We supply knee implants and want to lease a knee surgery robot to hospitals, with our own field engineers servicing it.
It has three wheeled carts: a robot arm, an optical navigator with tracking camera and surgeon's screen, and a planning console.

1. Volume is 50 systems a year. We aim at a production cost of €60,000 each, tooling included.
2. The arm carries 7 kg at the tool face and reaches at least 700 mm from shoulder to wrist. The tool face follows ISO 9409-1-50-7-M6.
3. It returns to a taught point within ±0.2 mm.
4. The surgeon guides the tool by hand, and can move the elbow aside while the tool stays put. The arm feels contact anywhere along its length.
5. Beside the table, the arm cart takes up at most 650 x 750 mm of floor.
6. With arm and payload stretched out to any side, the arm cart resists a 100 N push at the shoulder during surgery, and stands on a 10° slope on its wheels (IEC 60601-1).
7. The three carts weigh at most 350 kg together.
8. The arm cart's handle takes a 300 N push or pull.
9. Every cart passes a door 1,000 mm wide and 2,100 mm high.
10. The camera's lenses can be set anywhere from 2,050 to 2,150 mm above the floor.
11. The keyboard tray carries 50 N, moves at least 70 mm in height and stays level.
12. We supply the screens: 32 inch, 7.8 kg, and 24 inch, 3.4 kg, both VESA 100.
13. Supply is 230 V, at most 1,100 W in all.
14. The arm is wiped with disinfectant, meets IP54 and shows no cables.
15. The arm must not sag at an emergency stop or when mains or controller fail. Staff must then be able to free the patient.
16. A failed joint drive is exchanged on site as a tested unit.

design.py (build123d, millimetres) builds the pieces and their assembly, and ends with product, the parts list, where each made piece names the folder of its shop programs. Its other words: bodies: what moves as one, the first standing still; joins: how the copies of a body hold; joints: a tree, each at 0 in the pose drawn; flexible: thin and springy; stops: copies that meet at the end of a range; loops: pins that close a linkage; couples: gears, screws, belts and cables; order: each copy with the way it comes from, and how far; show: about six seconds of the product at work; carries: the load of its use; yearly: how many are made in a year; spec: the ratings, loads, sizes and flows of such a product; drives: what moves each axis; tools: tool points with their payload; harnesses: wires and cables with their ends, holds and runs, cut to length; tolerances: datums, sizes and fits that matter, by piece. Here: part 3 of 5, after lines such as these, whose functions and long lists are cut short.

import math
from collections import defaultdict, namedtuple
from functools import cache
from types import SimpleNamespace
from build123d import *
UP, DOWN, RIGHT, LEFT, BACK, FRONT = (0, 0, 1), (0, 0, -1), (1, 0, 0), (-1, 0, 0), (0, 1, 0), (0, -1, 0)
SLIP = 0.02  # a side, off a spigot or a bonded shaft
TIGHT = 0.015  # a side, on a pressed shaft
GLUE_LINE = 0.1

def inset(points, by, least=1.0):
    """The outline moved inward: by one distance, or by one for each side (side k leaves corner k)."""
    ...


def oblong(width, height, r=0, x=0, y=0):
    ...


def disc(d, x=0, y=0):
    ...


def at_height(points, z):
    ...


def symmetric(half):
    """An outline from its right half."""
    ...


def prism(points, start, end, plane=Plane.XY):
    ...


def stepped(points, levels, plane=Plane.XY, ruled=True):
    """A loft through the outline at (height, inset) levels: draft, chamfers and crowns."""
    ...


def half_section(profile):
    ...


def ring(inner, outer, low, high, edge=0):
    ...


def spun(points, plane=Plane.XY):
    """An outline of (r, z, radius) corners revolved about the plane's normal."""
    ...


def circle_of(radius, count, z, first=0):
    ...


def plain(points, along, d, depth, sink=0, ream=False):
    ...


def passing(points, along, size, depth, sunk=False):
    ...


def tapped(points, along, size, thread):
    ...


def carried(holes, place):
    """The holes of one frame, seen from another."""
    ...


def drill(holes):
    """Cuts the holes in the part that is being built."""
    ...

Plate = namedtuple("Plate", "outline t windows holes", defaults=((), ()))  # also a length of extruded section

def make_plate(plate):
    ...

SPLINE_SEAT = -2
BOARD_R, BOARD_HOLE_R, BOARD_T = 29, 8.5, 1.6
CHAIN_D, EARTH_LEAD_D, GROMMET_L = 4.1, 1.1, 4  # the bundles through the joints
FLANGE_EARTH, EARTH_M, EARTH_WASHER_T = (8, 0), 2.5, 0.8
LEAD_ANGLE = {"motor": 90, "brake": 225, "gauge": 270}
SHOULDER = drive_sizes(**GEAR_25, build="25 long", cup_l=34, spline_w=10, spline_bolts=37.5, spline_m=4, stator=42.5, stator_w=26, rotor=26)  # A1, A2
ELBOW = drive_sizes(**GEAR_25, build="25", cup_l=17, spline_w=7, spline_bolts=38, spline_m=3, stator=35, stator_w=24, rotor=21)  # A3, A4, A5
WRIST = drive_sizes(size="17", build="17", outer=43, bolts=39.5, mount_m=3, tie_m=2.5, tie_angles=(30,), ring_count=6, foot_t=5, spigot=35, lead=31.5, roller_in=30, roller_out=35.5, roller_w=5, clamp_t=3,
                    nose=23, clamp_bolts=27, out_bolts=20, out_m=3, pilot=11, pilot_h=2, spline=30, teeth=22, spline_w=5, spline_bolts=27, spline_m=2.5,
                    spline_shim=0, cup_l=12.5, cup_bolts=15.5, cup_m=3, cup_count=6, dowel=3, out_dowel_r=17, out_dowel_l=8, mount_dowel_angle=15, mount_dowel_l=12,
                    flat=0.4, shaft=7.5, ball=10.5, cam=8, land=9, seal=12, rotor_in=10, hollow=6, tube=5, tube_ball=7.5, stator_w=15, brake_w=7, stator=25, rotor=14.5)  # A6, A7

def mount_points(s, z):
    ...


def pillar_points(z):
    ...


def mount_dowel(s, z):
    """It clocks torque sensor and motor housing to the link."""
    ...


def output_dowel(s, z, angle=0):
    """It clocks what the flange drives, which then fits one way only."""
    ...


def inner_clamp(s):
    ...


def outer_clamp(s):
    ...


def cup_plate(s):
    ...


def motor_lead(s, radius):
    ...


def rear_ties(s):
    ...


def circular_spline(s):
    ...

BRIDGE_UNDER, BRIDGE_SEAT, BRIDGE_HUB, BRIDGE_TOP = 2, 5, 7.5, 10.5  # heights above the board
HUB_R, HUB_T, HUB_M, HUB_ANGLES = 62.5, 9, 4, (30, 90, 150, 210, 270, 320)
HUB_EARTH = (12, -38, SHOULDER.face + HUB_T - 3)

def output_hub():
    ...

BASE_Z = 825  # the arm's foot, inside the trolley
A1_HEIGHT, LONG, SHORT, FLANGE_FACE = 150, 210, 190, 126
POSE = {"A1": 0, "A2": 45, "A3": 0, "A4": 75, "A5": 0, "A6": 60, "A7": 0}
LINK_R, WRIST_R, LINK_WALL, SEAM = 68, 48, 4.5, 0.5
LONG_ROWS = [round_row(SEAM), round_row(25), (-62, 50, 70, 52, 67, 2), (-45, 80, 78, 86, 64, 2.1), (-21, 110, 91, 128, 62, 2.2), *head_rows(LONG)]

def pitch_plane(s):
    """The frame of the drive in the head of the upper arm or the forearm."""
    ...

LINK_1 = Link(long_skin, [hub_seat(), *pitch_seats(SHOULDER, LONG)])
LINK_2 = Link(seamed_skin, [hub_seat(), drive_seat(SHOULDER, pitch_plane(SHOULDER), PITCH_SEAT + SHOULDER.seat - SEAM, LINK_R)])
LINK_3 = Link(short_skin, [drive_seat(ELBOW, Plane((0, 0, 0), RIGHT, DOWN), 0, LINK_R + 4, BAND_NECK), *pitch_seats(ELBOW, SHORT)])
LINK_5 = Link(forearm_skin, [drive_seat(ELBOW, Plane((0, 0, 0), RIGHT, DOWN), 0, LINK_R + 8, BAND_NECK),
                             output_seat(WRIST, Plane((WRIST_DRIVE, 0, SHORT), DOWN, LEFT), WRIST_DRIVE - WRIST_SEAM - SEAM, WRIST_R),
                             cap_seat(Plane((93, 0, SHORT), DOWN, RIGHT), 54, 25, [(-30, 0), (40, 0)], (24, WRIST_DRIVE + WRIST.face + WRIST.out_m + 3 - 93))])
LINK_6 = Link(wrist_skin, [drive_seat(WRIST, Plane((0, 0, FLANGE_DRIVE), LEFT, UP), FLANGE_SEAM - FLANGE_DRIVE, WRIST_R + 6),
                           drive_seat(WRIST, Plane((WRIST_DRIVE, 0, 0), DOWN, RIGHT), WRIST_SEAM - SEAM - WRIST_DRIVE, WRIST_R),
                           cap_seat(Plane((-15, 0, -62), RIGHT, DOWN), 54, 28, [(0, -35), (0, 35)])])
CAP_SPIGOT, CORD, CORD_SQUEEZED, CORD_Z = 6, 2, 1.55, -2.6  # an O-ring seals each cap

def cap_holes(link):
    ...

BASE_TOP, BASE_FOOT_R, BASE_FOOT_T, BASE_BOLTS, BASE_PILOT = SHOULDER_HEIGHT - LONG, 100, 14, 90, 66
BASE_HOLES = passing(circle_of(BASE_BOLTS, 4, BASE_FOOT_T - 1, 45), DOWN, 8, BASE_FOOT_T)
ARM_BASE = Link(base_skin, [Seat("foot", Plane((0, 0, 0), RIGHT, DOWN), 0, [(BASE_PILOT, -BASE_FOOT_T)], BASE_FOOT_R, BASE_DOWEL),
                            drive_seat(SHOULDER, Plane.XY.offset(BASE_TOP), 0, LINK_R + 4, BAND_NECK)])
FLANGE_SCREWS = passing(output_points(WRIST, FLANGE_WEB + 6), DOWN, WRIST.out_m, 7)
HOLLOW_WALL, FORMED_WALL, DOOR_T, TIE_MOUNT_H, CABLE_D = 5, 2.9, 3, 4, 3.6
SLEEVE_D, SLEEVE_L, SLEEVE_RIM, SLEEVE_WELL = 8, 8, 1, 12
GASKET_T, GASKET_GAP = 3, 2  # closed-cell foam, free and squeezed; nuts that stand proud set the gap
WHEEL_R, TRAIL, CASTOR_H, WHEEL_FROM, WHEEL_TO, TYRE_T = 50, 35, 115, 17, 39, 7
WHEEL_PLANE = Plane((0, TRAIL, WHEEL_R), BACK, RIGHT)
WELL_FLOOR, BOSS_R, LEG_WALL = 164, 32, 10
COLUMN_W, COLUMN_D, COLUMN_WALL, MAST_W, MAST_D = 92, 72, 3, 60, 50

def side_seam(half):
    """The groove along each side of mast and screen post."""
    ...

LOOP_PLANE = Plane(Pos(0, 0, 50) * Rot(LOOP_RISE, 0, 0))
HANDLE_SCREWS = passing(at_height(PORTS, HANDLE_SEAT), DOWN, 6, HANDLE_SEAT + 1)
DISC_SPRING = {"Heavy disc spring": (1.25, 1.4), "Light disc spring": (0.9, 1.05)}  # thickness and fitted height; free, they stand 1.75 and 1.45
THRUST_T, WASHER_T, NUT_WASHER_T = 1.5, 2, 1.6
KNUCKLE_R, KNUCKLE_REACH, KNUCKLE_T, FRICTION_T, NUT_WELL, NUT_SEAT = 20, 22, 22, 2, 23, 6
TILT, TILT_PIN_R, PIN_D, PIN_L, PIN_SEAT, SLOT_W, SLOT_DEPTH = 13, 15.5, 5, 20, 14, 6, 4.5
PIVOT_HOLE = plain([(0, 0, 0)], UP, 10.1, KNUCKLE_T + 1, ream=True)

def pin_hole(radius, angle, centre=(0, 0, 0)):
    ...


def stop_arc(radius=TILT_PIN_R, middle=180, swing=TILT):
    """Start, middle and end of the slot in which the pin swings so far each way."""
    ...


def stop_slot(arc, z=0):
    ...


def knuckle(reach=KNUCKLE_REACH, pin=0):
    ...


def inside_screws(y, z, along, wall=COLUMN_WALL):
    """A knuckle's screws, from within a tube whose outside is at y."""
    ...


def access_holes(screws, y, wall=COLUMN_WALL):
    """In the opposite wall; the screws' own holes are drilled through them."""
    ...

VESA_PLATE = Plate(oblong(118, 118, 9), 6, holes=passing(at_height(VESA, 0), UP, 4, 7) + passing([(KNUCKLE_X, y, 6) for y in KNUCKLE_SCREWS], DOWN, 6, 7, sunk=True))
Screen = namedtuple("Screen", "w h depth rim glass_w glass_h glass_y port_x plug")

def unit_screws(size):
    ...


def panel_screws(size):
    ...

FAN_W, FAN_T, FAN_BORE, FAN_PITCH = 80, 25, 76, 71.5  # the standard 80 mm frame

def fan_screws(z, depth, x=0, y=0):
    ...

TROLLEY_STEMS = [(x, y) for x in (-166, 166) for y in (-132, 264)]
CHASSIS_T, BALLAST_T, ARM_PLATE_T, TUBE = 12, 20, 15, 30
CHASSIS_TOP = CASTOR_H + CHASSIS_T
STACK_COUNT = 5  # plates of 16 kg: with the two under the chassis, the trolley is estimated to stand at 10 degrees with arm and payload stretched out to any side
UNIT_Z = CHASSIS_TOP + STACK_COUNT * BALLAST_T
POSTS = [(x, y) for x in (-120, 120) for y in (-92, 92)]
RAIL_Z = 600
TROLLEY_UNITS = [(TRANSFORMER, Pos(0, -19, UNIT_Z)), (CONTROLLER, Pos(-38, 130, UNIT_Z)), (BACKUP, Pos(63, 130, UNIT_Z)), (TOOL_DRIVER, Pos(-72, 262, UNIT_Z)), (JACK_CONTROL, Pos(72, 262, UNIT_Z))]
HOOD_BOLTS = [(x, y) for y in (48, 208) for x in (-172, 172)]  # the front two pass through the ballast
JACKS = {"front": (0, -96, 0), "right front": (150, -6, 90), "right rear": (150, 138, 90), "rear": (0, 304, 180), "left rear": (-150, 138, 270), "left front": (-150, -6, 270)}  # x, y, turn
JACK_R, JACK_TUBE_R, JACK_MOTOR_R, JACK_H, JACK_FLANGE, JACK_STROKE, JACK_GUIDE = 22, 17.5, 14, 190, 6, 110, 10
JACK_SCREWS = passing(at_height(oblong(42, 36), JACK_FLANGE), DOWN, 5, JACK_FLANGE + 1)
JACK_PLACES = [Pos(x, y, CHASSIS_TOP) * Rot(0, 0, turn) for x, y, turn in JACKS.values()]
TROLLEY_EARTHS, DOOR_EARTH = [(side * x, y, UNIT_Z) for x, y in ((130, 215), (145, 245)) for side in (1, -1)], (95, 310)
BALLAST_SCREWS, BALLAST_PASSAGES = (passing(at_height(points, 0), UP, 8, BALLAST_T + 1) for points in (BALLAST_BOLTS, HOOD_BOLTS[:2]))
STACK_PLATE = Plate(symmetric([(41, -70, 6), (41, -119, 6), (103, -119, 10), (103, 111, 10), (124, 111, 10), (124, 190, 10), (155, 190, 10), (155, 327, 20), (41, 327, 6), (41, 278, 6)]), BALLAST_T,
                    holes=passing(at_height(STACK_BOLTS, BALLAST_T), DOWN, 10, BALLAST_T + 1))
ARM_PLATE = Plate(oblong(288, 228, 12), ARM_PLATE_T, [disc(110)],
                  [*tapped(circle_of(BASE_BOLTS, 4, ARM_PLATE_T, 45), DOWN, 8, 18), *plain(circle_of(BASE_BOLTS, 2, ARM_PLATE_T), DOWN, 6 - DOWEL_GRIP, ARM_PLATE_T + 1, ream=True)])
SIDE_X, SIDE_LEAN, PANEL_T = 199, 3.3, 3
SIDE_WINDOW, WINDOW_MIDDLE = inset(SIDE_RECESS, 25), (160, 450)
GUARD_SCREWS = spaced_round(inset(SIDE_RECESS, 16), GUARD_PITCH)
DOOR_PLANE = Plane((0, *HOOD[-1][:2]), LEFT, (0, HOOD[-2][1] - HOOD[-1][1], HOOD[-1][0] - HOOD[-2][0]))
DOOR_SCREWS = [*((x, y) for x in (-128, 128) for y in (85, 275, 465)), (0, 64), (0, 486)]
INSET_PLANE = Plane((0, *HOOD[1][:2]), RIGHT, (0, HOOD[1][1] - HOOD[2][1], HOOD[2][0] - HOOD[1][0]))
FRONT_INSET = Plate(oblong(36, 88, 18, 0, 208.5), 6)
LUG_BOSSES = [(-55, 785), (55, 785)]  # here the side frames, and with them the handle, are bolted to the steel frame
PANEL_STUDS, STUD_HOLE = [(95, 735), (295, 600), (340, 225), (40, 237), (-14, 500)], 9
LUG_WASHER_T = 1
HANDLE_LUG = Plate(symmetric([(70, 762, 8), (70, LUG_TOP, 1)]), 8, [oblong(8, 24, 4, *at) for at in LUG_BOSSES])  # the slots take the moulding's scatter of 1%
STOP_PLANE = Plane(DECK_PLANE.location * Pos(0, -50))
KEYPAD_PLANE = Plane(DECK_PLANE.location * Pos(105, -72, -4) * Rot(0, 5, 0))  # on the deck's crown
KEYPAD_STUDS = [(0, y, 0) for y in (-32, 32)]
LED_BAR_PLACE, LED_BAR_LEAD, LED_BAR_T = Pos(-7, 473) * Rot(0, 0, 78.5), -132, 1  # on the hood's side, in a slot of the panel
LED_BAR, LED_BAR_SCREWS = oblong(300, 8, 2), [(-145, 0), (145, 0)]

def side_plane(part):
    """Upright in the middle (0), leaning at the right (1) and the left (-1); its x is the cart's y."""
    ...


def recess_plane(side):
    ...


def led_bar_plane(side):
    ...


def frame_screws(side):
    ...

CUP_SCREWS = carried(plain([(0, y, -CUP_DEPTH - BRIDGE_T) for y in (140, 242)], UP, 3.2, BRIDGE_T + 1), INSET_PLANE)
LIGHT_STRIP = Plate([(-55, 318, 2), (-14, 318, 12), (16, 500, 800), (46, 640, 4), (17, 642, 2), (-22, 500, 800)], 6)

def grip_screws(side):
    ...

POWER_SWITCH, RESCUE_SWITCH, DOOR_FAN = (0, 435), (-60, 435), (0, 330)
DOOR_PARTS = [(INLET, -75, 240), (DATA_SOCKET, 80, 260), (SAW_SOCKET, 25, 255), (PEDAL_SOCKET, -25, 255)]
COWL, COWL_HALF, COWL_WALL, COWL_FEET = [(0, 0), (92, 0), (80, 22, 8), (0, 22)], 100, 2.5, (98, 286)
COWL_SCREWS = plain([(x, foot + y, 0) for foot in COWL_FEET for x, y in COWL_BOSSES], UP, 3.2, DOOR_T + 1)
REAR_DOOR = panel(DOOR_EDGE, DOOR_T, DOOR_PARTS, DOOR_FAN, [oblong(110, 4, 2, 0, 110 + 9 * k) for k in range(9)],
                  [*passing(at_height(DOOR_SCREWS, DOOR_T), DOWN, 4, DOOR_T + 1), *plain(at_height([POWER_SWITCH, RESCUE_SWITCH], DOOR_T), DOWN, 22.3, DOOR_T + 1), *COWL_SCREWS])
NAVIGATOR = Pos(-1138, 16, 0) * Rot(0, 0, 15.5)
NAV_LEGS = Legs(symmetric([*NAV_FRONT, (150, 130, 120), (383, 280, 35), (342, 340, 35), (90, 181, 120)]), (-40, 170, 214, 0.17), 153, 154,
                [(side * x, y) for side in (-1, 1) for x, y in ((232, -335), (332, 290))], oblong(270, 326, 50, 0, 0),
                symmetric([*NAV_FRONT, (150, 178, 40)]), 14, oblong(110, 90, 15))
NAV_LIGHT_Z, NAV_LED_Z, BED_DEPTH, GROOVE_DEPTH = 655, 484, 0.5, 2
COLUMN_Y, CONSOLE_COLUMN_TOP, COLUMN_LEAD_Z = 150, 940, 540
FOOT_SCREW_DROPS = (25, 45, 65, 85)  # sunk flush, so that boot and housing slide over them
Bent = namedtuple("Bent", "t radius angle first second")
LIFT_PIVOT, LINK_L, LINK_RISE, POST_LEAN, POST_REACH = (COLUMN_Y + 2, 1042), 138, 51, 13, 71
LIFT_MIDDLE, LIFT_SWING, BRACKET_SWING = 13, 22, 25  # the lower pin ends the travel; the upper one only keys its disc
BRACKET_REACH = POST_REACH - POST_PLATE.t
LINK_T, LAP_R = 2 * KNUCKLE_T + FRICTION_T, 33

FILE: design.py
LINK_PLANE = Plane((-LINK_T / 2, 0, 0), (0, -math.cos(math.radians(LINK_RISE)), math.sin(math.radians(LINK_RISE))), RIGHT)  # x along the link, y out of its underside
LINK_END = tuple(LINK_PLANE.x_dir * LINK_L)[1:]
PIVOT_SHOULDER_L, PIVOT_THREAD_L, PIVOT_HEAD_H = 20.2, 13, 7  # ISO 7379 10 x 20
ROD_PIN, ROD_REBATE, ROD_SEAT, ROD_ROOM = (-17, -28), 38, 11, 10.2
ROD_PIN_D, ROD_PIN_L = 7.99, 24  # 8 g6, pressed through the whole seat
CLIP_GROOVE_D, CLIP_D, CLIP_T, CLIP_MOUTH = 7, 14, 0.9, 6  # DIN 6799 7
# The flanged bushes, not the plate's thickness, set the rod's end play of 0.7 under the clips.
ROD_T, BUSH_L, BUSH_FLANGE_R, BUSH_FLANGE_T = 8, 9.5, 7.5, 1
ROD_END = [(-16, -5, 10), (-5, -8, 10), (8, -8, 8), (8, 8, 8), (-5, 8, 10), (-16, 5, 10)]
LEVEL_ROD = Plate([*((LINK_L + x, y, r) for x, y, r in ROD_END), *((-x, -y, r) for x, y, r in ROD_END)], ROD_T,
                  holes=plain([(0, 0, ROD_T), (LINK_L, 0, ROD_T)], DOWN, 10, ROD_T + 1, ream=True))
STRUT_FOOT, STRUT_LUG, LUG_FROM, BALL_Z = (-5, -47), (96, 29), 12, 8  # the gas spring's ball studs, on foot and link
LINK_OUTLINE = [*oblong(LINK_L + 2 * KNUCKLE_R, 2 * KNUCKLE_R, KNUCKLE_R, LINK_L / 2)[:3],
                *((STRUT_LUG[0] + x, y, r) for x, y, r in symmetric([(10, KNUCKLE_R, 8.5), (7, STRUT_LUG[1] + 7, 6.5)])), (-KNUCKLE_R, KNUCKLE_R, KNUCKLE_R)]
COVER_T, COVER_POINTS = 2, [(LINK_L / 2 + x, 13) for x in (-24, 24)]
COVER_SCREWS = passing(at_height(COVER_POINTS, -COVER_T), UP, 3, COVER_T + 1)
LIFT_SLOT = stop_arc(middle=LINK_RISE, swing=LIFT_SWING)
SUPPORT_LINK = Plate(LINK_OUTLINE, LINK_T, holes=[*plain([(0, 0, 0), (LINK_L, 0, 0)], UP, 10.1, LINK_T + 1, ream=True), *tapped([(*STRUT_LUG, LUG_FROM)], UP, 5, KNUCKLE_T - LUG_FROM + 1.5),
                                                  *pin_hole(TILT_PIN_R, LINK_RISE - POST_LEAN - LIFT_MIDDLE, (LINK_L, 0, LINK_T - KNUCKLE_T)), *tapped(at_height(COVER_POINTS, 0), UP, 3, 7)])
FOOT_TOP = CONSOLE_COLUMN_TOP - LIFT_PIVOT[1]
FOOT_BACK = COLUMN_Y + COLUMN_D / 2 - COLUMN_WALL - LIFT_PIVOT[0]
FOOT_NOSE, BRACKET_NOSE = (-ROD_PIN[0], ROD_PIN[1]), tuple(Vector(ROD_PIN[0], -ROD_PIN[1]).rotate(Axis.Z, -POST_LEAN))[:2]


def rod_pin_hole(nose):
    return plain([(*nose, 0)], UP, ROD_PIN_D - 2 * TIGHT, ROD_SEAT + 1, ream=True)


def rod_rebate(nose):
    return plain([(*nose, KNUCKLE_T)], DOWN, ROD_REBATE, KNUCKLE_T - ROD_SEAT)


LINK_FOOT = Plate([(65.6 - FOOT_BACK, FOOT_TOP - 105, 3), (-FOOT_BACK, FOOT_TOP - 105, 3), (-FOOT_BACK, FOOT_TOP - 14, 3), (-20, FOOT_TOP - 2, 10), (-20, 20, 20), (20, 20, 20), (20, -8, 9),
                   (27, -28, 9), (20, -46, 9), (20, FOOT_TOP - 2, 10), (65.6 - FOOT_BACK, FOOT_TOP - 14, 3)], KNUCKLE_T,
                  holes=[*PIVOT_HOLE, *pin_hole(TILT_PIN_R, -LIFT_MIDDLE), *rod_pin_hole(FOOT_NOSE), *tapped([(-STRUT_FOOT[0], STRUT_FOOT[1], 0)], UP, 5, 10),
                         *tapped([(-FOOT_BACK, FOOT_TOP - z, KNUCKLE_T / 2) for z in FOOT_SCREW_DROPS], RIGHT, 4, 11)])
POST_BRACKET = Plate([(-BRACKET_REACH, -30, 1), (8 - BRACKET_REACH, -30, 1), (14 - BRACKET_REACH, -20, 9), (20, -20, 20), (20, 11, 20), (-5, 41, 9), (-17, 41, 9), (-28, 20, 10),
                      (14 - BRACKET_REACH, 20, 9), (8 - BRACKET_REACH, 30, 1), (-BRACKET_REACH, 30, 1)], KNUCKLE_T, holes=[*PIVOT_HOLE, *rod_pin_hole(BRACKET_NOSE), *knuckle(BRACKET_REACH).holes[2:]])


def make_support_link():
    slot, beside_lug = stop_slot(LIFT_SLOT, LINK_T - KNUCKLE_T), oblong(60, 20, 0, STRUT_LUG[0], KNUCKLE_R + 10)
    with BuildPart() as link:
        add(make_plate(SUPPORT_LINK))
        drill(plain([(0, 0, 0), (LINK_L, 0, 0)], UP, 2 * LAP_R, LINK_T - KNUCKLE_T))
        drill(plain([(0, 0, LINK_T), (LINK_L, 0, LINK_T)], DOWN, NUT_WELL, KNUCKLE_T - NUT_SEAT))
        add([slot, prism(beside_lug, 0, LUG_FROM), prism(beside_lug, KNUCKLE_T, LINK_T)], mode=Mode.SUBTRACT)
    return link.part


LINK_TIE_X = 62


def make_link_cover():
    """The dark trough under the link, over level rod, gas spring and screen cable; a blister gives the spring room as the link is lowered."""
    floor = [(18, KNUCKLE_R), (120, KNUCKLE_R), (120, 42.5), (18, 42.5)]
    blister = [(18, 30), (84, 30), (84, 42.5), (18, 53.5)]
    with BuildPart() as cover:
        add([prism(floor, -COVER_T, LINK_T), prism(blister, 19.5, 40.5), prism(oblong(64, 26, 4, LINK_L / 2, KNUCKLE_R), -COVER_T, 0)])
        add([prism(inset(floor, [0, -1, COVER_T, -1]), 0, LINK_T - COVER_T), prism(inset(blister, [0, 0, COVER_T, -1]), 21.5, 38.5),
             prism(oblong(40, 41, 0, 124, KNUCKLE_R), -COVER_T, 0), prism(oblong(14, 3, 0, LINK_TIE_X, KNUCKLE_R), 0, LINK_T)], mode=Mode.SUBTRACT)
        drill(COVER_SCREWS)
    return cover.part


def rod_bush():
    bore, outside, end = 4.02, 5 + TIGHT, BUSH_L - BUSH_FLANGE_T
    return [(bore, -BUSH_FLANGE_T, 0.3), (BUSH_FLANGE_R, -BUSH_FLANGE_T), (BUSH_FLANGE_R, 0), (outside, 0), (outside, end, 0.3), (bore, end)], []


def rod_pin():
    """Hardened; z = 0 is the floor of the rebate from which it stands out."""
    r, groove, flank, end = ROD_PIN_D / 2, CLIP_GROOVE_D / 2, ROD_ROOM + CLIP_T + 0.05, ROD_PIN_L - ROD_SEAT
    return [(0, -ROD_SEAT), (r, -ROD_SEAT, 0.4), (r, ROD_ROOM), (groove, ROD_ROOM), (groove, flank), (r, flank), (r, end, 0.4), (0, end)], []


def make_e_clip():
    with BuildPart() as clip:
        with BuildSketch():
            Circle(CLIP_D / 2)
            Circle(CLIP_GROOVE_D / 2, mode=Mode.SUBTRACT)
            Rectangle(CLIP_D, CLIP_MOUTH, align=(Align.MIN, Align.CENTER), mode=Mode.SUBTRACT)
        extrude(amount=CLIP_T)
    return clip.part


def make_pivot_bolt():
    """The link's pivots carry the rod's force too, and turn on its ground, greased shoulder. It ends inside a washer, so that the nut sets the disc springs."""
    r, end = 5 - SLIP, -PIVOT_SHOULDER_L - PIVOT_THREAD_L
    with BuildPart() as bolt:
        revolve(half_section([(0, end), (4, end, 0.8), (4, -PIVOT_SHOULDER_L), (r, -PIVOT_SHOULDER_L), (r, 0), (8, 0), (8, PIVOT_HEAD_H, 0.7), (0, PIVOT_HEAD_H)]), Axis.Z)
        with BuildSketch(Plane.XY.offset(PIVOT_HEAD_H)):
            RegularPolygon(2.5, 6, major_radius=False)
        extrude(amount=-4, mode=Mode.SUBTRACT)
    return bolt.part


def make_ball_stud():
    with BuildPart() as stud:
        with BuildSketch():
            RegularPolygon(3.5, 6, major_radius=False)
        extrude(amount=1.8)
        revolve(half_section([(0, -8), (2.5, -8, 0.5), (2.5, 0), (2, 0), (2, BALL_Z), (0, BALL_Z)]), Axis.Z)
        with Locations((0, 0, BALL_Z)):
            Sphere(4)
    return stud.part


def make_strut_half(profile):
    """Cylinder or rod of the lift's gas spring, along z from its ball socket, which is open toward -x."""
    with BuildPart() as half:
        revolve(half_section(profile), Axis.Z)
        add(spun(ring(0, 6, -3, 5.5), Plane.YZ))
        Sphere(4.05, rotation=(0, 90, 0), mode=Mode.SUBTRACT)
    return half.part


STRUT_CYLINDER = [(0, 5), (2.8, 5), (2.8, 12), (7.5, 12, 1), (7.5, 86, 1), (3.05, 86), (3.05, 30), (0, 30)]
STRUT_ROD = [(0, 5), (2.8, 5), (2.8, 11), (3, 11), (3, 68, 0.5), (0, 68)]

POST_W, POST_D, POST_L, POST_BACK_WALL, POST_LOW_PIVOT, POST_TOP_PIVOT = 90, 48, 462, 6, 197, 434
POST_PORTS = [p[:2] for p in oblong(76, 34)]
POST_SECTION = symmetric([(26.5, -20, 1), (28.5, -POST_D / 2, 1), (POST_W / 2, -POST_D / 2, 6), (POST_W / 2, POST_D / 2, 6)])
POST_ROOM = symmetric([(32, -17, 1), (32, -11, 4), (42, -11, 1), (42, 11, 1), (32, 11, 4), (32, POST_D / 2 - POST_BACK_WALL, 1)])
POST_GROOVE = POST_SECTION[0][1]
POST_LOW_SCREWS, POST_TOP_SCREWS = inside_screws(POST_D / 2, POST_LOW_PIVOT, BACK, POST_BACK_WALL), inside_screws(POST_GROOVE, POST_TOP_PIVOT, FRONT)
POST_LOW_ACCESS, POST_TOP_ACCESS = access_holes(POST_LOW_SCREWS, POST_GROOVE), access_holes(POST_TOP_SCREWS, POST_D / 2, POST_BACK_WALL)
POST_SLOTS = [oblong(16, 56, 8, 0, 128), oblong(16, 36, 8, 0, 292), *(oblong(6, 150, 3, x, 315) for x in (-23, 23))]
POST_LEAD_Z = 136
SCREEN_POST = Plate(symmetric([*POST_SECTION[:3], *side_seam(POST_W / 2), POST_SECTION[3]]), POST_L, [POST_ROOM, *(disc(5, *p) for p in POST_PORTS)],
                    [*tapped(at_height(POST_PORTS, 0), UP, 6, 18), *POST_TOP_ACCESS, *POST_LOW_ACCESS, *plain([(0, POST_D / 2, POST_LEAD_Z)], FRONT, 20, POST_BACK_WALL + 2)])
CONSOLE_SCREEN = Screen(535, 319, 38, 16, 529, 300, 6.5, 100, "USB-C")


def make_screen_post():
    with BuildPart() as post:
        add(make_plate(SCREEN_POST))
        add([prism(slot, 15, 30, Plane.XZ) for slot in POST_SLOTS], mode=Mode.SUBTRACT)
    return post.part


def make_post_cap():
    with BuildPart() as cap:
        add([stepped(POST_SECTION, [(0, 0), (2, 0), (3, 0.9)]), prism(inset(POST_ROOM, 0.1), -6, 0)])
    return cap.part


# The tray: a steel plate, bent under the post's foot, and a formed top. Sizes run from the bend; the plate lies upside down.
TRAY_W, TRAY_FRONT, TRAY_BACK, TRAY_H, TRAY_WALL, TRAY_PLATE_T = 460, -398, -106, 36, 2.5, 6
TRAY = symmetric([(TRAY_W / 2, TRAY_FRONT, 18), (TRAY_W / 2, TRAY_BACK, 18), (70, TRAY_BACK, 25), (55, -4, 14)])
POST_FOOT_Y = 30
TRAY_GRIP_SCREWS = plain([(x, TRAY_FRONT + 32, TRAY_PLATE_T + SLEEVE_L) for x in (-40, 40)], DOWN, SLEEVE_D, SLEEVE_L + 1)
TRAY_PLATE = Bent(TRAY_PLATE_T, 8, POST_LEAN,
                  Plate(symmetric([(TRAY_W / 2, TRAY_FRONT, 18), (TRAY_W / 2, TRAY_BACK, 18), (70, TRAY_BACK, 25), (55, -4), (55, 0)]), TRAY_PLATE_T,
                        [oblong(140, 220, 20, x, -252) for x in (-132, 132)], tapped([(*h.at[:2], TRAY_PLATE_T) for h in TRAY_GRIP_SCREWS], DOWN, 5, TRAY_PLATE_T + 2)),
                  Plate(symmetric([(55, 0), (55, 60, 10)]), TRAY_PLATE_T, holes=passing([(x, y + POST_FOOT_Y, TRAY_PLATE_T) for x, y in POST_PORTS], DOWN, 6, TRAY_PLATE_T + 1)))


def tray_form(wall=0, below=0):
    with BuildPart() as form:
        add(stepped(TRAY, [(z, TRAY_WALL - wall + z / 12) for z in (-below, TRAY_H - TRAY_WALL + wall)]))
        fillet(form.faces().sort_by(Axis.Z)[-1].edges(), 4 + wall)
    return form.part


def make_tray():
    with BuildPart() as tray:
        add(tray_form(TRAY_WALL))
        add(tray_form(below=1), mode=Mode.SUBTRACT)
    return tray.part


WRIST_REST = Plate(oblong(TRAY_W - 24, 22, 8, 0, TRAY_FRONT + 22), 6)
TRAY_RIB = Plate(symmetric([(TRAY_W / 2 - 12, 0), (TRAY_W / 2 - 12, TRAY_H - TRAY_WALL - GLUE_LINE, 3)]), 3)  # four carry the top on the steel plate
TRAY_RIB_Y = [TRAY_FRONT + (TRAY_BACK - TRAY_FRONT) * k / 5 for k in range(1, 5)]


def make_tray_grip():
    with BuildPart() as grip:
        add(stepped(oblong(124, 48, 12, 0, TRAY_FRONT + 32), [(TRAY_PLATE_T, 0), (TRAY_PLATE_T + 15, 1), (TRAY_PLATE_T + 18, 4)]))
        drill(plain([(*h.at[:2], TRAY_PLATE_T + 18) for h in TRAY_GRIP_SCREWS], DOWN, SLEEVE_WELL, 18 - SLEEVE_L))
        drill(TRAY_GRIP_SCREWS)
    return grip.part


def make_keyboard():
    """Wireless, stowed upright on its own foot."""
    face = Plane((0, 0, 0), RIGHT, (0, -math.cos(math.radians(18)), math.sin(math.radians(18))))
    with BuildPart() as keyboard:
        add([prism(oblong(300, 80, 5, 0, 44), -9, 0, face), prism([(0, 0), (30, 0), (16, 30), (3, 8)], -140, 140, Plane.YZ)])
        with BuildSketch(face):
            with Locations((0, 44)):
                with GridLocations(19, 14.5, 15, 5):
                    Rectangle(16, 11.5)
        extrude(amount=2)
    return keyboard.part


# ================================================================ places and order of assembly
PLACES, BODIES = defaultdict(list), defaultdict(list, {"carts": []})
JOINS, JOINTS, COUPLES, DRIVES, STOPS, ORDER, HARNESSES = [], [], [], [], [], [], []


def framed(place):
    return place.location if isinstance(place, Plane) else place if isinstance(place, Location) else Pos(*place)

class Bench:
    """Places copies in a frame, on a body, and notes the step that brings each of them there."""

    def __init__(self, frame, body, steps):
        self.frame, self.body, self.steps = frame, body, steps

    def at(self, place=(0, 0, 0), body=None):
        return Bench(self.frame * framed(place), body or self.body, self.steps)

    def aside(self, group):
        self.steps.append({"group": group, "steps": []})
        return Bench(self.frame, self.body, self.steps[-1]["steps"])

    def point(self, *at):
        return [round(v, 4) + 0.0 for v in (self.frame * Pos(*at)).position]

    def way(self, along):
        return [round(v, 8) + 0.0 for v in (self.frame * Pos(*along)).position - self.frame.position]

    def copy(self, piece, place=(0, 0, 0), body=None):
        PLACES[piece].append(self.frame * framed(place))
        name = f"{piece}-{len(PLACES[piece])}"
        BODIES[body or self.body].append(name)
        return name

    def step(self, names, way=UP, travel=120, path=None, **how):
        move = {"path": [self.way(leg) for leg in path]} if path else {"from": self.way(way), "travel": travel}
        self.steps.append({"put": names, **(how or (move if any("put" in s for s in self.steps) else {}))})
        return names

    def put(self, piece, place=(0, 0, 0), body=None, join=None, **move):
        return self.put_all(piece, [place], body, join, **move)[0]

    def put_all(self, piece, places, body=None, join=None, **move):
        """join: (kind, the copies that each is joined to)."""
        names = self.step([self.copy(piece, place, body) for place in places], **move)
        JOINS.extend([name, other, join[0]] for name in names for other in (join or [None])[1:])
        return names

    def screws(self, piece, holes, body=None, **move):
        """Into the mouths of the holes; those that point one way go in at one step."""
        move = move or {"travel": float(piece.rpartition("x")[2]) + 4}
        return [name for along in dict.fromkeys(h.along for h in holes)
                for name in self.put_all(piece, [Plane(h.at, z_dir=-Vector(along)) for h in holes if h.along == along], body, way=-Vector(along), **move)]

    def sleeved_screws(self, piece, holes, **move):
        self.screws("Collar sleeve", holes, **move)
        return self.screws(piece, [h._replace(at=Vector(h.at) - Vector(h.along) * SLEEVE_RIM) for h in holes], **move)

    def panel_nuts(self, piece, on, points, middle, side=1):
        """Behind the wall round a window, through whose middle they come."""
        for x, y in points:
            self.put(piece, Plane((x, y, 0), z_dir=(0, 0, -side)), join=("press", on), path=[(0, 0, -10 * side), (middle[0] - x, middle[1] - y, 0), (0, 0, 60 * side)])

    def tie(self, on, at, normal, along, bundle=3, **move):
        """Sticks a tie mount on a copy, and gives the hold of the cable tie on it."""
        mount = self.put("Tie mount", Plane(at, along, normal), join=("glue", on), **{"way": normal, "travel": 40, **move})
        return {"tie": mount, "at": self.point(*(Vector(at) + Vector(normal) * (TIE_MOUNT_H + bundle / 2 + 0.2))), "along": self.way(along)}

    def grommet(self, on, at, normal, piece="Wall grommet"):
        return {"by": self.put(piece, Plane(at, z_dir=normal), join=("press", on), way=normal, travel=15), "at": self.point(*at), "along": self.way(normal)}

    def hinge(self, name, on, moves, at=(0, 0, 0), axis=UP, **more):
        JOINTS.append({"name": name, "type": "hinge", "on": on, "moves": moves, "at": self.point(*at), "axis": self.way(axis), **more})


def copies(piece, shape):
    return [place * shape for place in PLACES[piece]]


def mouths(points, along=DOWN):
    return plain(points, along, 0, 0)


# ---------------------------------------------------------------- a joint drive, built aside as a cartridge
# All its screws are set with thread locker. A2 holds 135 N m at full reach with the payload, and its brake 240.
# axis: sizes, gear ratio, range, rated and peak N m, degrees a second
AXIS = {"A1": (SHOULDER, 160, 170, 140, 200, 98), "A2": (SHOULDER, 160, 120, 140, 200, 98), "A3": (ELBOW, 120, 170, 67, 110, 100), "A4": (ELBOW, 120, 120, 67, 110, 130),
        "A5": (ELBOW, 120, 170, 67, 110, 140), "A6": (WRIST, 100, 120, 20, 40, 180), "A7": (WRIST, 100, 175, 20, 40, 180)}
CARTRIDGES = {}


def fit_drive(link, axis, output, seam=None):
    """Builds the cartridge and screws it into its link; link is a bench in the drive's frame, output the body that its flange turns, seam the link's end face behind a lip seal."""
    s, ratio, _, rated, peak, speed = AXIS[axis]
    size, motor, rotor = s.size, round(2 * s.stator), f"{axis} rotor"
    hand = -1 if axis in ("A2", "A6") else 1  # how the flange turns about the drive's z as the axis turns
    ball, cup_screw, clamp_screw = {"25": ("Bearing 6704", "Button screw M4x12", "Sunk screw M3x12"), "17": ("Bearing 6702", "Button screw M3x10", "Sunk screw M2.5x8")}[size]
    spline_screw, tie_screw, mount_screw = {"25 long": ("Cap screw M4x16", "Sunk screw M3x16", "Cap screw M4x65"), "25": ("Cap screw M3x16", "Sunk screw M3x40", "Cap screw M4x50"),
                                            "17": ("Cap screw M2.5x10", "Sunk screw M2.5x30", "Cap screw M3x35")}[s.build]
    shared = ELBOW if s is SHOULDER else s  # the long drive takes sensor, brake and encoders from the flat one
    at_sensor, at_back = (0, 0, s.sensor - shared.sensor), (0, 0, s.back - shared.back)
    b = link.aside(f"{axis} drive")
    housing = b.put(f"Motor housing {motor}")
    b.put(f"Dowel {s.dowel}x{s.mount_dowel_l}", mount_dowel(s, s.sensor - 1.2 - s.mount_dowel_l)[0], join=("press", housing))
    b.put(f"Gauge lead bush {size}", Plane(circle_of(s.lead, 1, s.seat - 3, LEAD_ANGLE["gauge"])[0], z_dir=DOWN), join=("press", housing), way=DOWN, travel=60)
    stator = b.put(f"Stator {motor}", join=("glue", housing))
    outward = circle_of(1, 1, 0, LEAD_ANGLE["motor"])[0]
    b.put("Motor lead bush", Plane(motor_lead(s, s.can), z_dir=outward), join=("press", housing), way=outward, travel=10)
    spindle = b.aside(f"{axis} shaft").at(body=rotor)
    shaft = spindle.put(f"Motor shaft {s.build}")
    magnets = spindle.put(f"Rotor {motor}", join=("glue", shaft))
    rear = spindle.step([spindle.copy(f"{ball} inner", (0, 0, s.back + 1)), b.copy(f"{ball} outer", (0, 0, s.back + 1))], DOWN)
    b.step([f"@{axis} shaft"])

    gauged = b.aside(f"{axis} sensor")
    sensor = gauged.put(f"Torque sensor {size}", at_sensor)
    foil = gauged.put(f"Gauge foil {size}", at_sensor, join=("glue", sensor), way=DOWN)
    gauged.put(f"Shaft seal {size}", at_sensor, join=("press", sensor), way=DOWN)
    gauged.put(f"Cup shim {size}", (0, 0, s.sensor))
    cup = gauged.put(f"Flexspline {size} i{ratio}")
    gauged.put(f"Cup plate {size}", (0, 0, s.cup + 2))
    gauged.at((0, 0, s.cup + 2)).screws(cup_screw, cup_plate(s).holes)
    b.step([f"@{axis} sensor"])
    wave = b.put(f"Wave generator {size} i{ratio}", body=rotor, join=("glue", shaft))
    front = b.step([spindle.copy(f"{ball} inner"), b.copy(f"{ball} outer", body=output)])
    b.put(f"Preload spring {size}", body=output)
    case = b.put(f"Gear housing {s.build}")
    if s.long:
        b.screws("Sunk screw M3x20", rear_ties(s), travel=60)

    out = b.aside(f"{axis} output").at(Rot(0, 0, hand * POSE[axis]), output)
    flange = out.put(f"Output flange {s.build}")
    out.put(f"Dowel {s.dowel}x{s.out_dowel_l}", output_dowel(s, s.face - s.out_dowel_l / 2 - 1)[0], join=("press", flange))
    out.step([out.copy(f"Crossed roller {size} inner"), b.copy(f"Crossed roller {size} outer")])
    out.put(f"Inner clamp ring {size}")
    out.screws(clamp_screw, inner_clamp(s)[1])
    if s.spline_shim:
        out.put("Spline shim" + " long" * (s is SHOULDER), (0, 0, SPLINE_SEAT), way=DOWN)
    spline = out.put(f"Circular spline {size} i{ratio}", way=DOWN)
    out.screws(spline_screw, circular_spline(s)[1])
    tube = out.put(f"Centre tube {s.build}", join=("press", flange), way=DOWN)
    b.step([f"@{axis} output"])
    b.put(f"Outer clamp ring {size}")
    b.screws(tie_screw, outer_clamp(s)[1])

    hub = b.put(f"Brake hub {size}", at_back, rotor, ("glue", shaft), way=DOWN)
    brake = b.put(f"Brake {size}", at_back, way=DOWN)
    b.put_all(f"Pillar {size}", [Plane(p, z_dir=DOWN) for p in pillar_points(s.brake_back)], way=DOWN, travel=30)
    b.put(f"Motor encoder ring {size}", at_back, rotor, ("glue", shaft, hub), way=DOWN)
    b.put(f"Output encoder ring {size}", at_back, output, ("glue", tube), way=DOWN)
    board = b.put("Drive board", Plane((0, 0, s.board), RIGHT, DOWN), way=DOWN)
    top = b.at(Plane((0, 0, s.board - BOARD_T), RIGHT, DOWN))
    carrier, tube_ball = top.aside(f"{axis} bridge"), {"25": "Bearing 6701", "17": "Bearing 6700"}[size]
    bridge = carrier.put(f"Lead bridge {size}")
    steady = carrier.step([carrier.copy(f"{tube_ball} inner", (0, 0, BRIDGE_UNDER), output), carrier.copy(f"{tube_ball} outer", (0, 0, BRIDGE_UNDER))], DOWN)
    top.step([f"@{axis} bridge"])
    top.screws("Cap screw M2.5x12", mouths(pillar_points(BRIDGE_SEAT)))
    bush = "Earth lead grommet" if axis == "A7" else f"Tube grommet {size}"
    relief = top.put(bush, (0, 0, BRIDGE_TOP), join=("press", bridge))
    grommet = b.put(bush, (0, 0, s.face + s.pilot_h), output, ("press", tube))
    link.step([f"@{axis} drive"], travel=170)
    link.screws(mount_screw, mouths(mount_points(s, s.roller_w - 0.1)))
    if seam is not None:
        link.put(f"Seam seal {size}", (0, 0, seam), join=("press", case))

    JOINS.extend([[rear[0], shaft, "press"], [rear[1], housing, "glue"], [front[0], shaft, "press"], [steady[1], bridge, "press"]])
    link.hinge(rotor, link.body, rotor)
    COUPLES.append({"follows": rotor, "drive": axis, "ratio": (ratio + 1) * hand, "between": [wave, spline if axis in ("A1", "A7") else cup], "unit": True})
    DRIVES.append({"joint": axis, "by": [stator, magnets], "rated": rated, "peak": peak, "speed": speed, "brake": True})
    CARTRIDGES[axis] = SimpleNamespace(bench=link, sizes=s, board=board, stator=stator, brake=brake, foil=foil, last=grommet, top=top,
                                       holds={"bridge": {"by": relief, "at": top.point(0, 0, BRIDGE_TOP - GROMMET_L / 2), "along": link.way(UP)},
                                              "grip": {"by": grommet, "at": link.point(0, 0, s.face + s.pilot_h - GROMMET_L / 2), "along": link.way(UP)}})


def arm_axis(bench, name, on, moves, axis):
    limit = AXIS[name][2]
    bench.hinge(name, on, moves, axis=axis, range=[-limit - POSE[name], limit - POSE[name]])


def fit_earth_screw(seat):
    """On a serrated washer, which bites through the anodising."""
    seat.put("Serrated washer", travel=20)
    return seat.put("Cap screw M2.5x4", (0, 0, EARTH_WASHER_T), travel=20)


def fit_hub(drive, body):
    hub = drive.put("Output hub", body=body)
    drive.screws("Cap screw M5x14", output_hub()[1][:8], body)
    return SimpleNamespace(copy=hub, tie=drive.at(body=body).tie(hub, (-40, 0, SHOULDER.face + HUB_T - 3), UP, BACK))


def waist_tie(link, casting, open_side):
    """On the inside of a link's outer curve; it comes in through the opening at the pitch joint."""
    before, here, after = (Vector(row[2], 0, row[3]) for row in LONG_ROWS[2:5])
    along = (after - before).normalized()
    inward = along.cross(Vector(BACK))
    return link.tie(casting, here + inward * (LINK_WALL + 0.27), inward, along, path=[inward * 25, (0, 0, LONG - here.Z - 7), (150 * open_side, 0, 0)])


def fit_castors(cart, name, stems, turns):
    for k, (stem, turn) in enumerate(zip(stems, turns), 1):
        swivel, wheels = f"{name} castor {k}", f"{name} wheels {k}"
        b = cart.aside(swivel).at(Pos(*stem) * Rot(0, 0, turn))
        b.step([b.copy("Castor stem"), b.copy("Castor fork", body=swivel), b.copy("Castor wheels", WHEEL_PLANE, wheels),
                *(b.copy("Castor tyre", WHEEL_PLANE.location * Rot(flip, 0, 0), wheels) for flip in (0, 180))])
        cart.step([f"@{swivel}"], DOWN, 40)
        b.hinge(swivel, cart.body, swivel, (0, 0, CASTOR_H - 15))
        b.hinge(wheels, swivel, wheels, WHEEL_PLANE.origin, RIGHT)


def fit_units(cart, names, units):
    fitted = []
    for name, (size, place) in zip(names, units):
        fitted.append(cart.put(name, place, travel=900))
        cart.at(place).screws("Cap screw M5x14", unit_screws(size))
    return fitted


def fit_earth_stud(sheet, copy, at):
    inside = sheet.at(Plane((*at, 0), z_dir=DOWN))
    stud = inside.put("Weld stud", join=("weld", copy))
    inside.put("Lock nut M4", (0, 0, 1))
    return stud


def fit_fan(sheet, at):
    fan = sheet.put("Fan", at, way=DOWN)
    sheet.screws("Button screw M4x35", fan_screws(DOOR_T, DOOR_T, *at))
    sheet.put_all("Lock nut M4", [Plane(h.at, z_dir=DOWN) for h in fan_screws(-FAN_T, 0, *at)], way=DOWN, travel=20)
    return fan


def fit_panel_parts(sheet, t, names, parts):
    fitted = []
    for name, (size, x, y) in zip(names, parts):
        fitted.append(sheet.put(name, (x, y, t)))
        sheet.at((x, y, t)).screws("Button screw M3x6", panel_screws(size))
    return fitted


# ---------------------------------------------------------------- trolley frame and power units
trolley = Bench(Location(), "carts", ORDER)
chassis = trolley.put("Chassis", (0, 0, CASTOR_H))
posts = trolley.put_all("Post", at_height(POSTS, CHASSIS_TOP), join=("weld", chassis))  # MIG fillets, here and below
for k, (x, y) in ((0, POSTS[0]), (2, POSTS[2])):
    trolley.put("Side rail", Plane((x, y + TUBE / 2, RAIL_Z), LEFT, BACK), join=("weld", *posts[k:k + 2]), way=(math.copysign(1, x), 0, 0))
trolley.put("Cross rail", Plane((POSTS[0][0] + TUBE / 2, POSTS[0][1], RAIL_Z), BACK, RIGHT), join=("weld", *posts[::2]), way=FRONT)
arm_plate = trolley.put("Arm plate", (0, 0, BASE_Z - ARM_PLATE_T), join=("weld", *posts))
for side in (1, -1):
    trolley.at(side_plane(side)).put("Handle lug", (0, 0, -side * (HOLLOW_WALL + SLEEVE_RIM + HANDLE_LUG.t / 2) - HANDLE_LUG.t / 2), join=("weld", arm_plate), path=[(0, -10, 0), (0, 0, 60 * side)])
trolley.put("Ballast", (0, 0, CASTOR_H - BALLAST_T), way=DOWN)
trolley.put("Lower ballast", (0, 0, CASTOR_H - 2 * BALLAST_T), way=DOWN)
trolley.at((0, 0, CASTOR_H - 2 * BALLAST_T)).screws("Cap screw M8x50", BALLAST_SCREWS)
fit_castors(trolley, "trolley", TROLLEY_STEMS, [0] * 4)
for k, name in enumerate(["Stack plate"] * (STACK_COUNT - 1) + ["Unit deck"]):
    trolley.put(name, (0, 0, CHASSIS_TOP + k * BALLAST_T), path=[(0, 0, 15), (0, 500, 0)])
trolley.at((0, 0, UNIT_Z - BALLAST_T)).screws("Cap screw M10x110", STACK_PLATE.holes)
jacks = {}
for name, place in zip(JACKS, JACK_PLACES):
    b, foot = trolley.at(place), f"{name} foot"
    jacks[name], _ = both = b.step([b.copy("Floor jack"), b.copy("Floor jack foot", body=foot)], path=[(0, 0, 140), (0, -120, 0)])
    b.screws("Cap screw M5x16", JACK_SCREWS, path=[(0, 0, JACK_H + 30), (0, -120, 0)])
    JOINTS.append({"name": foot, "type": "slide", "on": "carts", "moves": foot, "at": b.point(0, 0, 0), "axis": DOWN, "range": [0, JACK_STROKE]})
    STOPS.extend({"joint": foot, "at": end, "between": both} for end in (0, JACK_STROKE))
    DRIVES.append({"joint": foot, "by": both, "rated": 1500, "peak": 2000, "speed": 6, "brake": True})
trolley_units = []
for name, (size, place) in zip(("Isolating transformer", "Arm controller", "Battery backup", "Tool driver", "Jack control"), TROLLEY_UNITS):
    trolley_units.append(trolley.put(name, place, path=[(0, 0, 100), (0, 500, 0)]))
    trolley.at(place).screws("Cap screw M5x10", unit_screws(size), path=[(0, 0, size[2] + 20), (0, 500, 0)])
transformer, controller, backup, tool_driver, jack_control = trolley_units
earth_screw, bond_screw, *frame_earths = trolley.screws("Button screw M4x8", mouths(TROLLEY_EARTHS))
mains_tie = trolley.tie(posts[3], (POSTS[3][0] + TUBE / 2, POSTS[3][1], 390), RIGHT, BACK, 5)
light_ties = [trolley.tie(posts[k], (POSTS[k][0], POSTS[k][1] - TUBE / 2, 650), FRONT, RIGHT) for k in (3, 1)]
feed_tie = trolley.tie(posts[1], (POSTS[1][0] + TUBE / 2, POSTS[1][1], 710), RIGHT, UP)
jack_ties = {name: trolley.tie(posts[k], (POSTS[k][0] + side * TUBE / 2, POSTS[k][1], 360), (side, 0, 0), BACK, 4) for name, k, side in (("right", 3, 1), ("front", 2, 1), ("left", 1, -1))}
jack_ties["rear"] = trolley.tie(controller, (-30, 210, 385), BACK, RIGHT, 4)
command_tie = trolley.tie(controller, (22, 198, 510), RIGHT, UP)
rescue_tie = trolley.tie(controller, (22, 160, 545), RIGHT, UP)
controller_ties = [trolley.tie(controller, (x, 210, 480), BACK, UP, bundle) for x, bundle in ((-56, 6.5), (8, 5.5))]
deck_tie = trolley.tie(arm_plate, (0, ARM_PLATE.outline[2][1], BASE_Z - ARM_PLATE_T / 2), BACK, UP, 5)
plate_tie = trolley.tie(arm_plate, (-70, 30, BASE_Z - ARM_PLATE_T), DOWN, RIGHT)

# ---------------------------------------------------------------- arm base, hood
base = trolley.at((0, 0, BASE_Z))
base.put_all("Dowel 6x16", circle_of(BASE_BOLTS, 2, -9), join=("press", arm_plate), travel=30)
arm_base = base.put("Arm base")
base.screws("Cap screw M8x25", BASE_HOLES)
drive = base.at(ARM_BASE.seats[1].plane)
arm_axis(base.at((0, 0, A1_HEIGHT)), "A1", "carts", "link 1", UP)
fit_drive(drive, "A1", "link 1")
hubs = {"A1": fit_hub(drive, "link 1")}
hub_earth = drive.at(HUB_EARTH, "link 1")
hub_earth_screw = fit_earth_screw(hub_earth)
shell = trolley.aside("hood")
hood = shell.put("Hood")
for x, y in HOOD_BOLTS:
    shell.put("Flange nut M8", (x, y, CHASSIS_TOP), join=("press", hood), path=[(0, 0, 12), (-x, 0, 0), (0, 0, -60)])
shell.at(DOOR_PLANE).panel_nuts("Gasket nut M4", hood, DOOR_SCREWS, (0, 300))
bonded_screws = []
for side, name in ((1, "right"), (-1, "left")):
    plane, out = side_plane(side), (0, 0, side)
    for h in carried(mouths(at_height(PANEL_STUDS, 0), (0, 0, -side)), plane):
        shell.put("Stud socket", Plane(h.at, z_dir=h.along), join=("press", hood), path=[Vector(h.along) * 90, (0, -h.at[1], 0), (0, 0, -h.at[2])])
    shell.at(recess_plane(side)).panel_nuts("Gasket nut M4", hood, GUARD_SCREWS, WINDOW_MIDDLE, side)
    shell.at(plane).put("Frame liner", (0, 0, min(0, side * PANEL_T)), way=out)
    shell.at(plane).put(f"Side frame {name}", (0, 0, side * PANEL_T), way=out)
    for k, hole in enumerate(frame_screws(side)):  # from inside, through the open floor
        way_in = [Vector(hole.along) * -90, (0, -hole.at[1], 0), (0, 0, -hole.at[2])]
        screws = shell.screws("Collar sleeve", [hole], path=way_in) if k < len(LUG_BOSSES) else shell.sleeved_screws("Cap screw M5x16", [hole], path=way_in)
    bonded_screws += screws
stop = shell.at(STOP_PLANE).put("Stop button")
shell.put("Stop button nut", STOP_PLANE.offset(-HOLLOW_WALL - 5.05), path=[STOP_PLANE.z_dir * -45, (0, -120, 0), (0, 0, -850)])
keypad = shell.at(KEYPAD_PLANE).put("Deck keypad")
shell.put_all("Lock nut M4", [Plane(h.at, z_dir=h.along).offset(HOLLOW_WALL + 0.1) for h in carried(mouths(KEYPAD_STUDS), KEYPAD_PLANE)], path=[KEYPAD_PLANE.z_dir * -45, (0, -120, 0), (0, 0, -850)])
shell.put("Trolley grip", way=BACK, travel=200)
shell.sleeved_screws("Cap screw M5x16", grip_screws(1) + grip_screws(-1), travel=70)
inset_cup = shell.put("Inset cup", way=INSET_PLANE.z_dir, travel=30)
from_inside = [INSET_PLANE.z_dir * -150, (0, 0, -750)]
shell.put("Inset bridge", path=from_inside)
shell.screws("Tapping screw 2.9x9.5", CUP_SCREWS, path=from_inside)
shell.at(INSET_PLANE).put("Front inset", (0, 0, -FRONT_INSET.t), join=("glue", inset_cup), travel=30)
trolley.step(["@hood"], travel=900)
trolley.at((0, 0, CASTOR_H - BALLAST_T)).screws("Cap screw M8x45", BALLAST_PASSAGES)
trolley.screws("Cap screw M8x25", mouths(at_height(HOOD_BOLTS[2:], CASTOR_H), UP))
led_bars = []
for side in (1, -1):
    for h in frame_screws(side)[:len(LUG_BOSSES)]:  # through the side window
        way_in = [Vector(h.along) * -80, (0, 150 - h.at[1], -175), (250 * side, 0, 0)]
        for piece, lift in (("Wide washer M5", 0), ("Cap screw M5x25", LUG_WASHER_T)):
            trolley.screws(piece, [h._replace(at=Vector(h.at) - Vector(h.along) * (SLEEVE_RIM + HANDLE_LUG.t + lift))], path=way_in)
    led_bars.append(trolley.at(led_bar_plane(side)).put("LED bar"))
    trolley.at(led_bar_plane(side)).screws("Tapping screw 2.2x6.5", mouths(at_height(LED_BAR_SCREWS, LED_BAR_T)))
for side, name in ((1, "right"), (-1, "left")):
    plane, out, inward = side_plane(side), (0, 0, side), (0, 0, -side)
    seat = recess_plane(side).offset(GASKET_GAP * side)
    guard = trolley.aside(f"{name} guard").at(seat)
    guard.put("Guard gasket", (0, 0, min(0, -side * GASKET_T)), join=("glue", guard.put("Side guard", (0, 0, min(0, side * PANEL_T)))), way=inward)
    trolley.at(seat).step([f"@{name} guard"], out)
    trolley.at(seat).screws("Button screw M4x12", mouths(at_height(GUARD_SCREWS, side * PANEL_T), inward))
    flank = trolley.aside(f"{name} side").at(plane)
    sheet = flank.put("Side panel", (0, 0, min(0, side * PANEL_T)))
    flank.put("Light strip", (0, 0, min(side * PANEL_T, side * (PANEL_T + LIGHT_STRIP.t))), join=("glue", sheet), way=out)
    studs = flank.put_all("Panel stud", [Plane((*at, 0), z_dir=inward) for at in PANEL_STUDS], join=("glue", sheet), way=inward)
    JOINS.extend([stud, stud.replace("Panel stud", "Stud socket"), "snap"] for stud in studs)
    trolley.at(plane).step([f"@{name} side"], out)

# ---------------------------------------------------------------- arm, from the base outward
links = {1: drive.at(Rot(0, 0, POSE["A1"]), "link 1")}
group = links[1].aside("link 1")
castings = {1: group.put("Link 1")}
ties = {1: waist_tie(group, castings[1], 1)}
links[1].step(["@link 1"])
links[1].screws("Sunk screw M4x12", LINK_1.seats[0].holes)
base_band = links[1].put("Base band", join=("press", castings[1]), in_place="wound")  # stretched over the link and let go, as is the ring on it
links[1].put("Collar ring", join=("press", base_band), in_place="wound")
roll = links[1]
for k, reach, turn in ((2, LONG, Rot(0, 180, 0)), (4, SHORT, Rot(180, 0, 0))):
    pitch = roll.at(Pos(0, 0, reach) * Rot(POSE[f"A{k}"], 0, 0), f"link {k}")
    arm_axis(pitch, f"A{k}", f"link {k - 1}", f"link {k}", RIGHT)
    links[k] = pitch.at(Pos(0, 0, LONG) * turn)
    group = links[k].aside(f"link {k}")
    castings[k] = group.put("Link 2 and 4")
    ties[k] = waist_tie(group, castings[k], -1)
    plane = pitch_plane(AXIS[f"A{k}"][0])
    fit_drive(group.at(plane), f"A{k}", f"link {k - 1}", plane.origin.X - SEAM)
    links[k].step([f"@link {k}"], RIGHT, 200)
    links[k - 1].screws("Cap screw M5x16", (LINK_1 if k == 2 else LINK_3).seats[1].holes[:8])

    roll = pitch.at(Pos(0, 0, LONG) * Rot(0, 0, POSE[f"A{k + 1}"]), f"link {k + 1}")
    arm_axis(roll, f"A{k + 1}", f"link {k}", f"link {k + 1}", UP)
    links[k + 1] = roll.at(Rot(0, 0, 180 if k == 2 else 0))
    group = links[k + 1].aside(f"link {k + 1}")
    castings[k + 1] = group.put(f"Link {k + 1}")
    fit_drive(group.at(LINK_3.seats[0].plane), f"A{k + 1}", f"link {k}")
    hubs[f"A{k + 1}"] = fit_hub(group.at(LINK_3.seats[0].plane), f"link {k}")
    roll.step([f"@link {k + 1}"])
    links[k].screws("Sunk screw M4x12", LINK_2.seats[0].holes)
    links[k].put("Blue band", join=("press", castings[k]), in_place="wound")  # stretched over the link and let go
links[6] = roll.at(Pos(0, 0, SHORT) * Rot(POSE["A6"], 0, 0), "link 6")
arm_axis(links[6], "A6", "link 5", "link 6", RIGHT)
arm_axis(links[6].at((0, 0, FLANGE_FACE - 45)), "A7", "link 6", "link 7", UP)
group = links[6].aside("link 6")
castings[6] = group.put("Wrist housing")
fit_drive(group.at(LINK_6.seats[1].plane), "A6", "link 5", LINK_6.seats[1].mouth)
fit_drive(group.at(LINK_6.seats[0].plane), "A7", "link 7", LINK_6.seats[0].mouth)
flange_earth = group.at(LINK_6.seats[0].plane).at((*FLANGE_EARTH, WRIST.face + WRIST.pilot_h), "link 7")
flange_earth_screw = fit_earth_screw(flange_earth)
links[6].step(["@link 6"], LEFT, 200)
links[5].screws("Cap screw M3x12", LINK_5.seats[1].holes[:8])
links[7] = links[6].at(Rot(0, 0, POSE["A7"]), "link 7")
tool_head = links[7].put("Tool flange")
links[7].screws("Cap screw M3x12", FLANGE_SCREWS)
for k in range(8):
    links[7].at(Rot(0, 0, 22.5 + 45 * k)).put("Flange window", join=("glue", tool_head), way=RIGHT, travel=10)
for k, link, cap in ((1, LINK_1, "Shoulder cap"), (3, LINK_3, "Elbow cap"), (5, LINK_5, "Forearm cap"), (6, LINK_6, "Wrist cap")):
    group, plane = links[k].aside(cap.lower()), link.seats[-1].plane
    group.put(cap)
    group.put(f"O-ring {2 * link.seats[-1].steps[0][0] - 4}x{CORD}", plane.offset(CORD_Z), in_place="wound")
    links[k].step([f"@{cap.lower()}"], plane.z_dir, 12)
    links[k].screws("Button screw M3x8", cap_holes(link))

# ---------------------------------------------------------------- trolley door
door_seat = trolley.at(DOOR_PLANE.offset(GASKET_GAP))
door = door_seat.aside("rear door")
door_sheet = door.put("Rear door")
door_stud = fit_earth_stud(door, door_sheet, DOOR_EARTH)
door.put("Door gasket", (0, 0, -GASKET_T), join=("glue", door_sheet), way=DOWN)
trolley_inlet, trolley_socket, saw_socket, pedal_socket = fit_panel_parts(door, REAR_DOOR.t, ("Mains inlet", "Data socket", "Saw socket", "Pedal socket"), DOOR_PARTS)
fan = fit_fan(door, DOOR_FAN)
main_switch = door.put("Power switch", (*POWER_SWITCH, REAR_DOOR.t))
rescue_switch = door.put("Rescue switch", (*RESCUE_SWITCH, REAR_DOOR.t))
door.put_all("Stop button nut", at_height([POWER_SWITCH, RESCUE_SWITCH], -5), way=DOWN)
door.put_all("Vent cowl", [(0, foot, REAR_DOOR.t) for foot in COWL_FEET], join=("glue", door_sheet))  # bedded in sealant
door.screws("Tapping screw 2.9x9.5", COWL_SCREWS)
door_seat.step(["@rear door"])
door_seat.screws("Button screw M4x12", mouths(at_height(DOOR_SCREWS, REAR_DOOR.t)))


# ---------------------------------------------------------------- what navigator and console share
# pivot's bolt: what goes on its far end, and how far from the floor of the nut's well
NUT_STACK = {"Cap screw M10x35": [("Lock nut M10", 0)], "Pivot bolt": [("Washer M10", 0), ("Washer M8", WASHER_T), ("Lock nut M8", WASHER_T + NUT_WASHER_T)]}


def knuckle_place(side, toward_base):
    """In a frame that stands on the pivot, with x along it."""
    return Plane((side * FRICTION_T / 2, 0, 0), -Vector(toward_base), (side, 0, 0))


def screw_from_within(bench, tube, screws, access, screw="Button screw M6x12"):
    bench.screws(screw, screws, travel=70)
    outward = -Vector(screws[0].along)
    bench.put_all("Hole plug", [Plane(h.at, z_dir=outward) for h in access[:2]], join=("press", tube), way=outward, travel=10)


def fit_sprung_bolt(seat, bolt, spring, pairs, body):
    """Thrust washer, plain washer, disc springs and bolt, on a seat that belongs to the given body and looks along z."""
    high, first = DISC_SPRING[spring][1], THRUST_T + WASHER_T
    seat.put("Thrust washer", body=body, travel=30)
    seat.put("Washer M10", (0, 0, THRUST_T), travel=30)
    for k in range(pairs):
        for way in (DOWN, UP):
            seat.put(spring, Plane((0, 0, first + (2 * k + 1) * high), z_dir=way), travel=30)
    seat.screws(bolt, mouths([(0, 0, first + 2 * pairs * high)]), travel=60)


def fit_pivot(pivot, name, fixed, moves, turning, middle=0, side=1, away=(0, -150, 0), spring="Light disc spring", swing=TILT, bolt="Cap screw M10x35"):
    """Stop pin and disc on the fixed knuckle, the group that turns on them, the sprung bolt, and the lock nut that sets the friction. Without a swing, a linkage leads it."""
    way, seat = Vector(side, 0, 0), FRICTION_T / 2 + NUT_SEAT
    on_face = Rot(middle, 0, 0) * Plane(way * (-FRICTION_T / 2), FRONT, way).location
    pin = pivot.put("Stop pin", on_face * Pos(TILT_PIN_R, 0, -PIN_SEAT), join=("press", fixed), path=[way * (PIN_SEAT + 1), away])
    lining = pivot.put("Friction disc", on_face, path=[way * (PIN_L - PIN_SEAT + 1), away])
    pivot.step([f"@{moves}"], path=[way * (SLOT_DEPTH - 0.3), away])
    fit_sprung_bolt(pivot.at(Plane(way * seat, z_dir=way)), bolt, spring, 1, moves)
    for piece, height in NUT_STACK[bolt]:
        pivot.put(piece, Plane(way * -(seat + height), z_dir=-way), way=-way, travel=40)
    for out, on, body in ((way, turning, moves), (-way, fixed, None)):
        pivot.put("Pivot cap", Plane(out * (FRICTION_T / 2 + KNUCKLE_T), z_dir=out), body, ("press", on), way=out, travel=10)
    pivot.hinge(name, pivot.body, moves, axis=RIGHT, holds_by=[lining, turning], **({"range": [middle - swing, middle + swing]} if swing else {}))
    STOPS.extend({"joint": name, "at": middle + end, "between": [turning, pin]} for end in (-swing, swing) if swing)


def fit_screen(pivot, name, piece, fixed, middle=0, **setting):
    b = pivot.aside(name).at(body=name)
    turning = b.put("Knuckle", knuckle_place(1, FRONT))
    mount = b.at(Plane((0, -KNUCKLE_REACH, 0), RIGHT, FRONT))
    mount.put("VESA plate")
    mount.screws("Sunk screw M6x16", VESA_PLATE.holes[4:])
    case, _ = mount.step([mount.copy(part, (0, 0, VESA_PLATE.t)) for part in (piece, f"{piece} glass")])
    mount.screws("Button screw M4x12", VESA_PLATE.holes[:4])
    fit_pivot(pivot, f"{name} tilt", fixed, name, turning, middle, **setting)
    return case, mount.at((0, 0, VESA_PLATE.t))


def fit_handle(top, travel):
    handle = top.put("Loop handle", travel=travel)
    top.screws("Cap screw M6x60", HANDLE_SCREWS)
    top.at(LOOP_PLANE).put("Handle grip", join=("glue", handle))
    return handle


# ---------------------------------------------------------------- navigator
navigator = Bench(NAVIGATOR, "carts", ORDER)
nav_base = navigator.put("Navigator base")
fit_castors(navigator, "navigator", NAV_LEGS.stems, [180, 0] * 2)
upright = navigator.aside("navigator column")
nav_column = upright.put("Navigator column", (0, 0, WELL_FLOOR))
nav_led = upright.put("Column LED tape", Plane.XZ.offset(COLUMN_D / 2 - GROOVE_DEPTH), join=("glue", nav_column), way=FRONT)
upright.put("Column light", Plane.XZ.offset(COLUMN_D / 2 - BED_DEPTH), join=("glue", nav_column), way=FRONT)
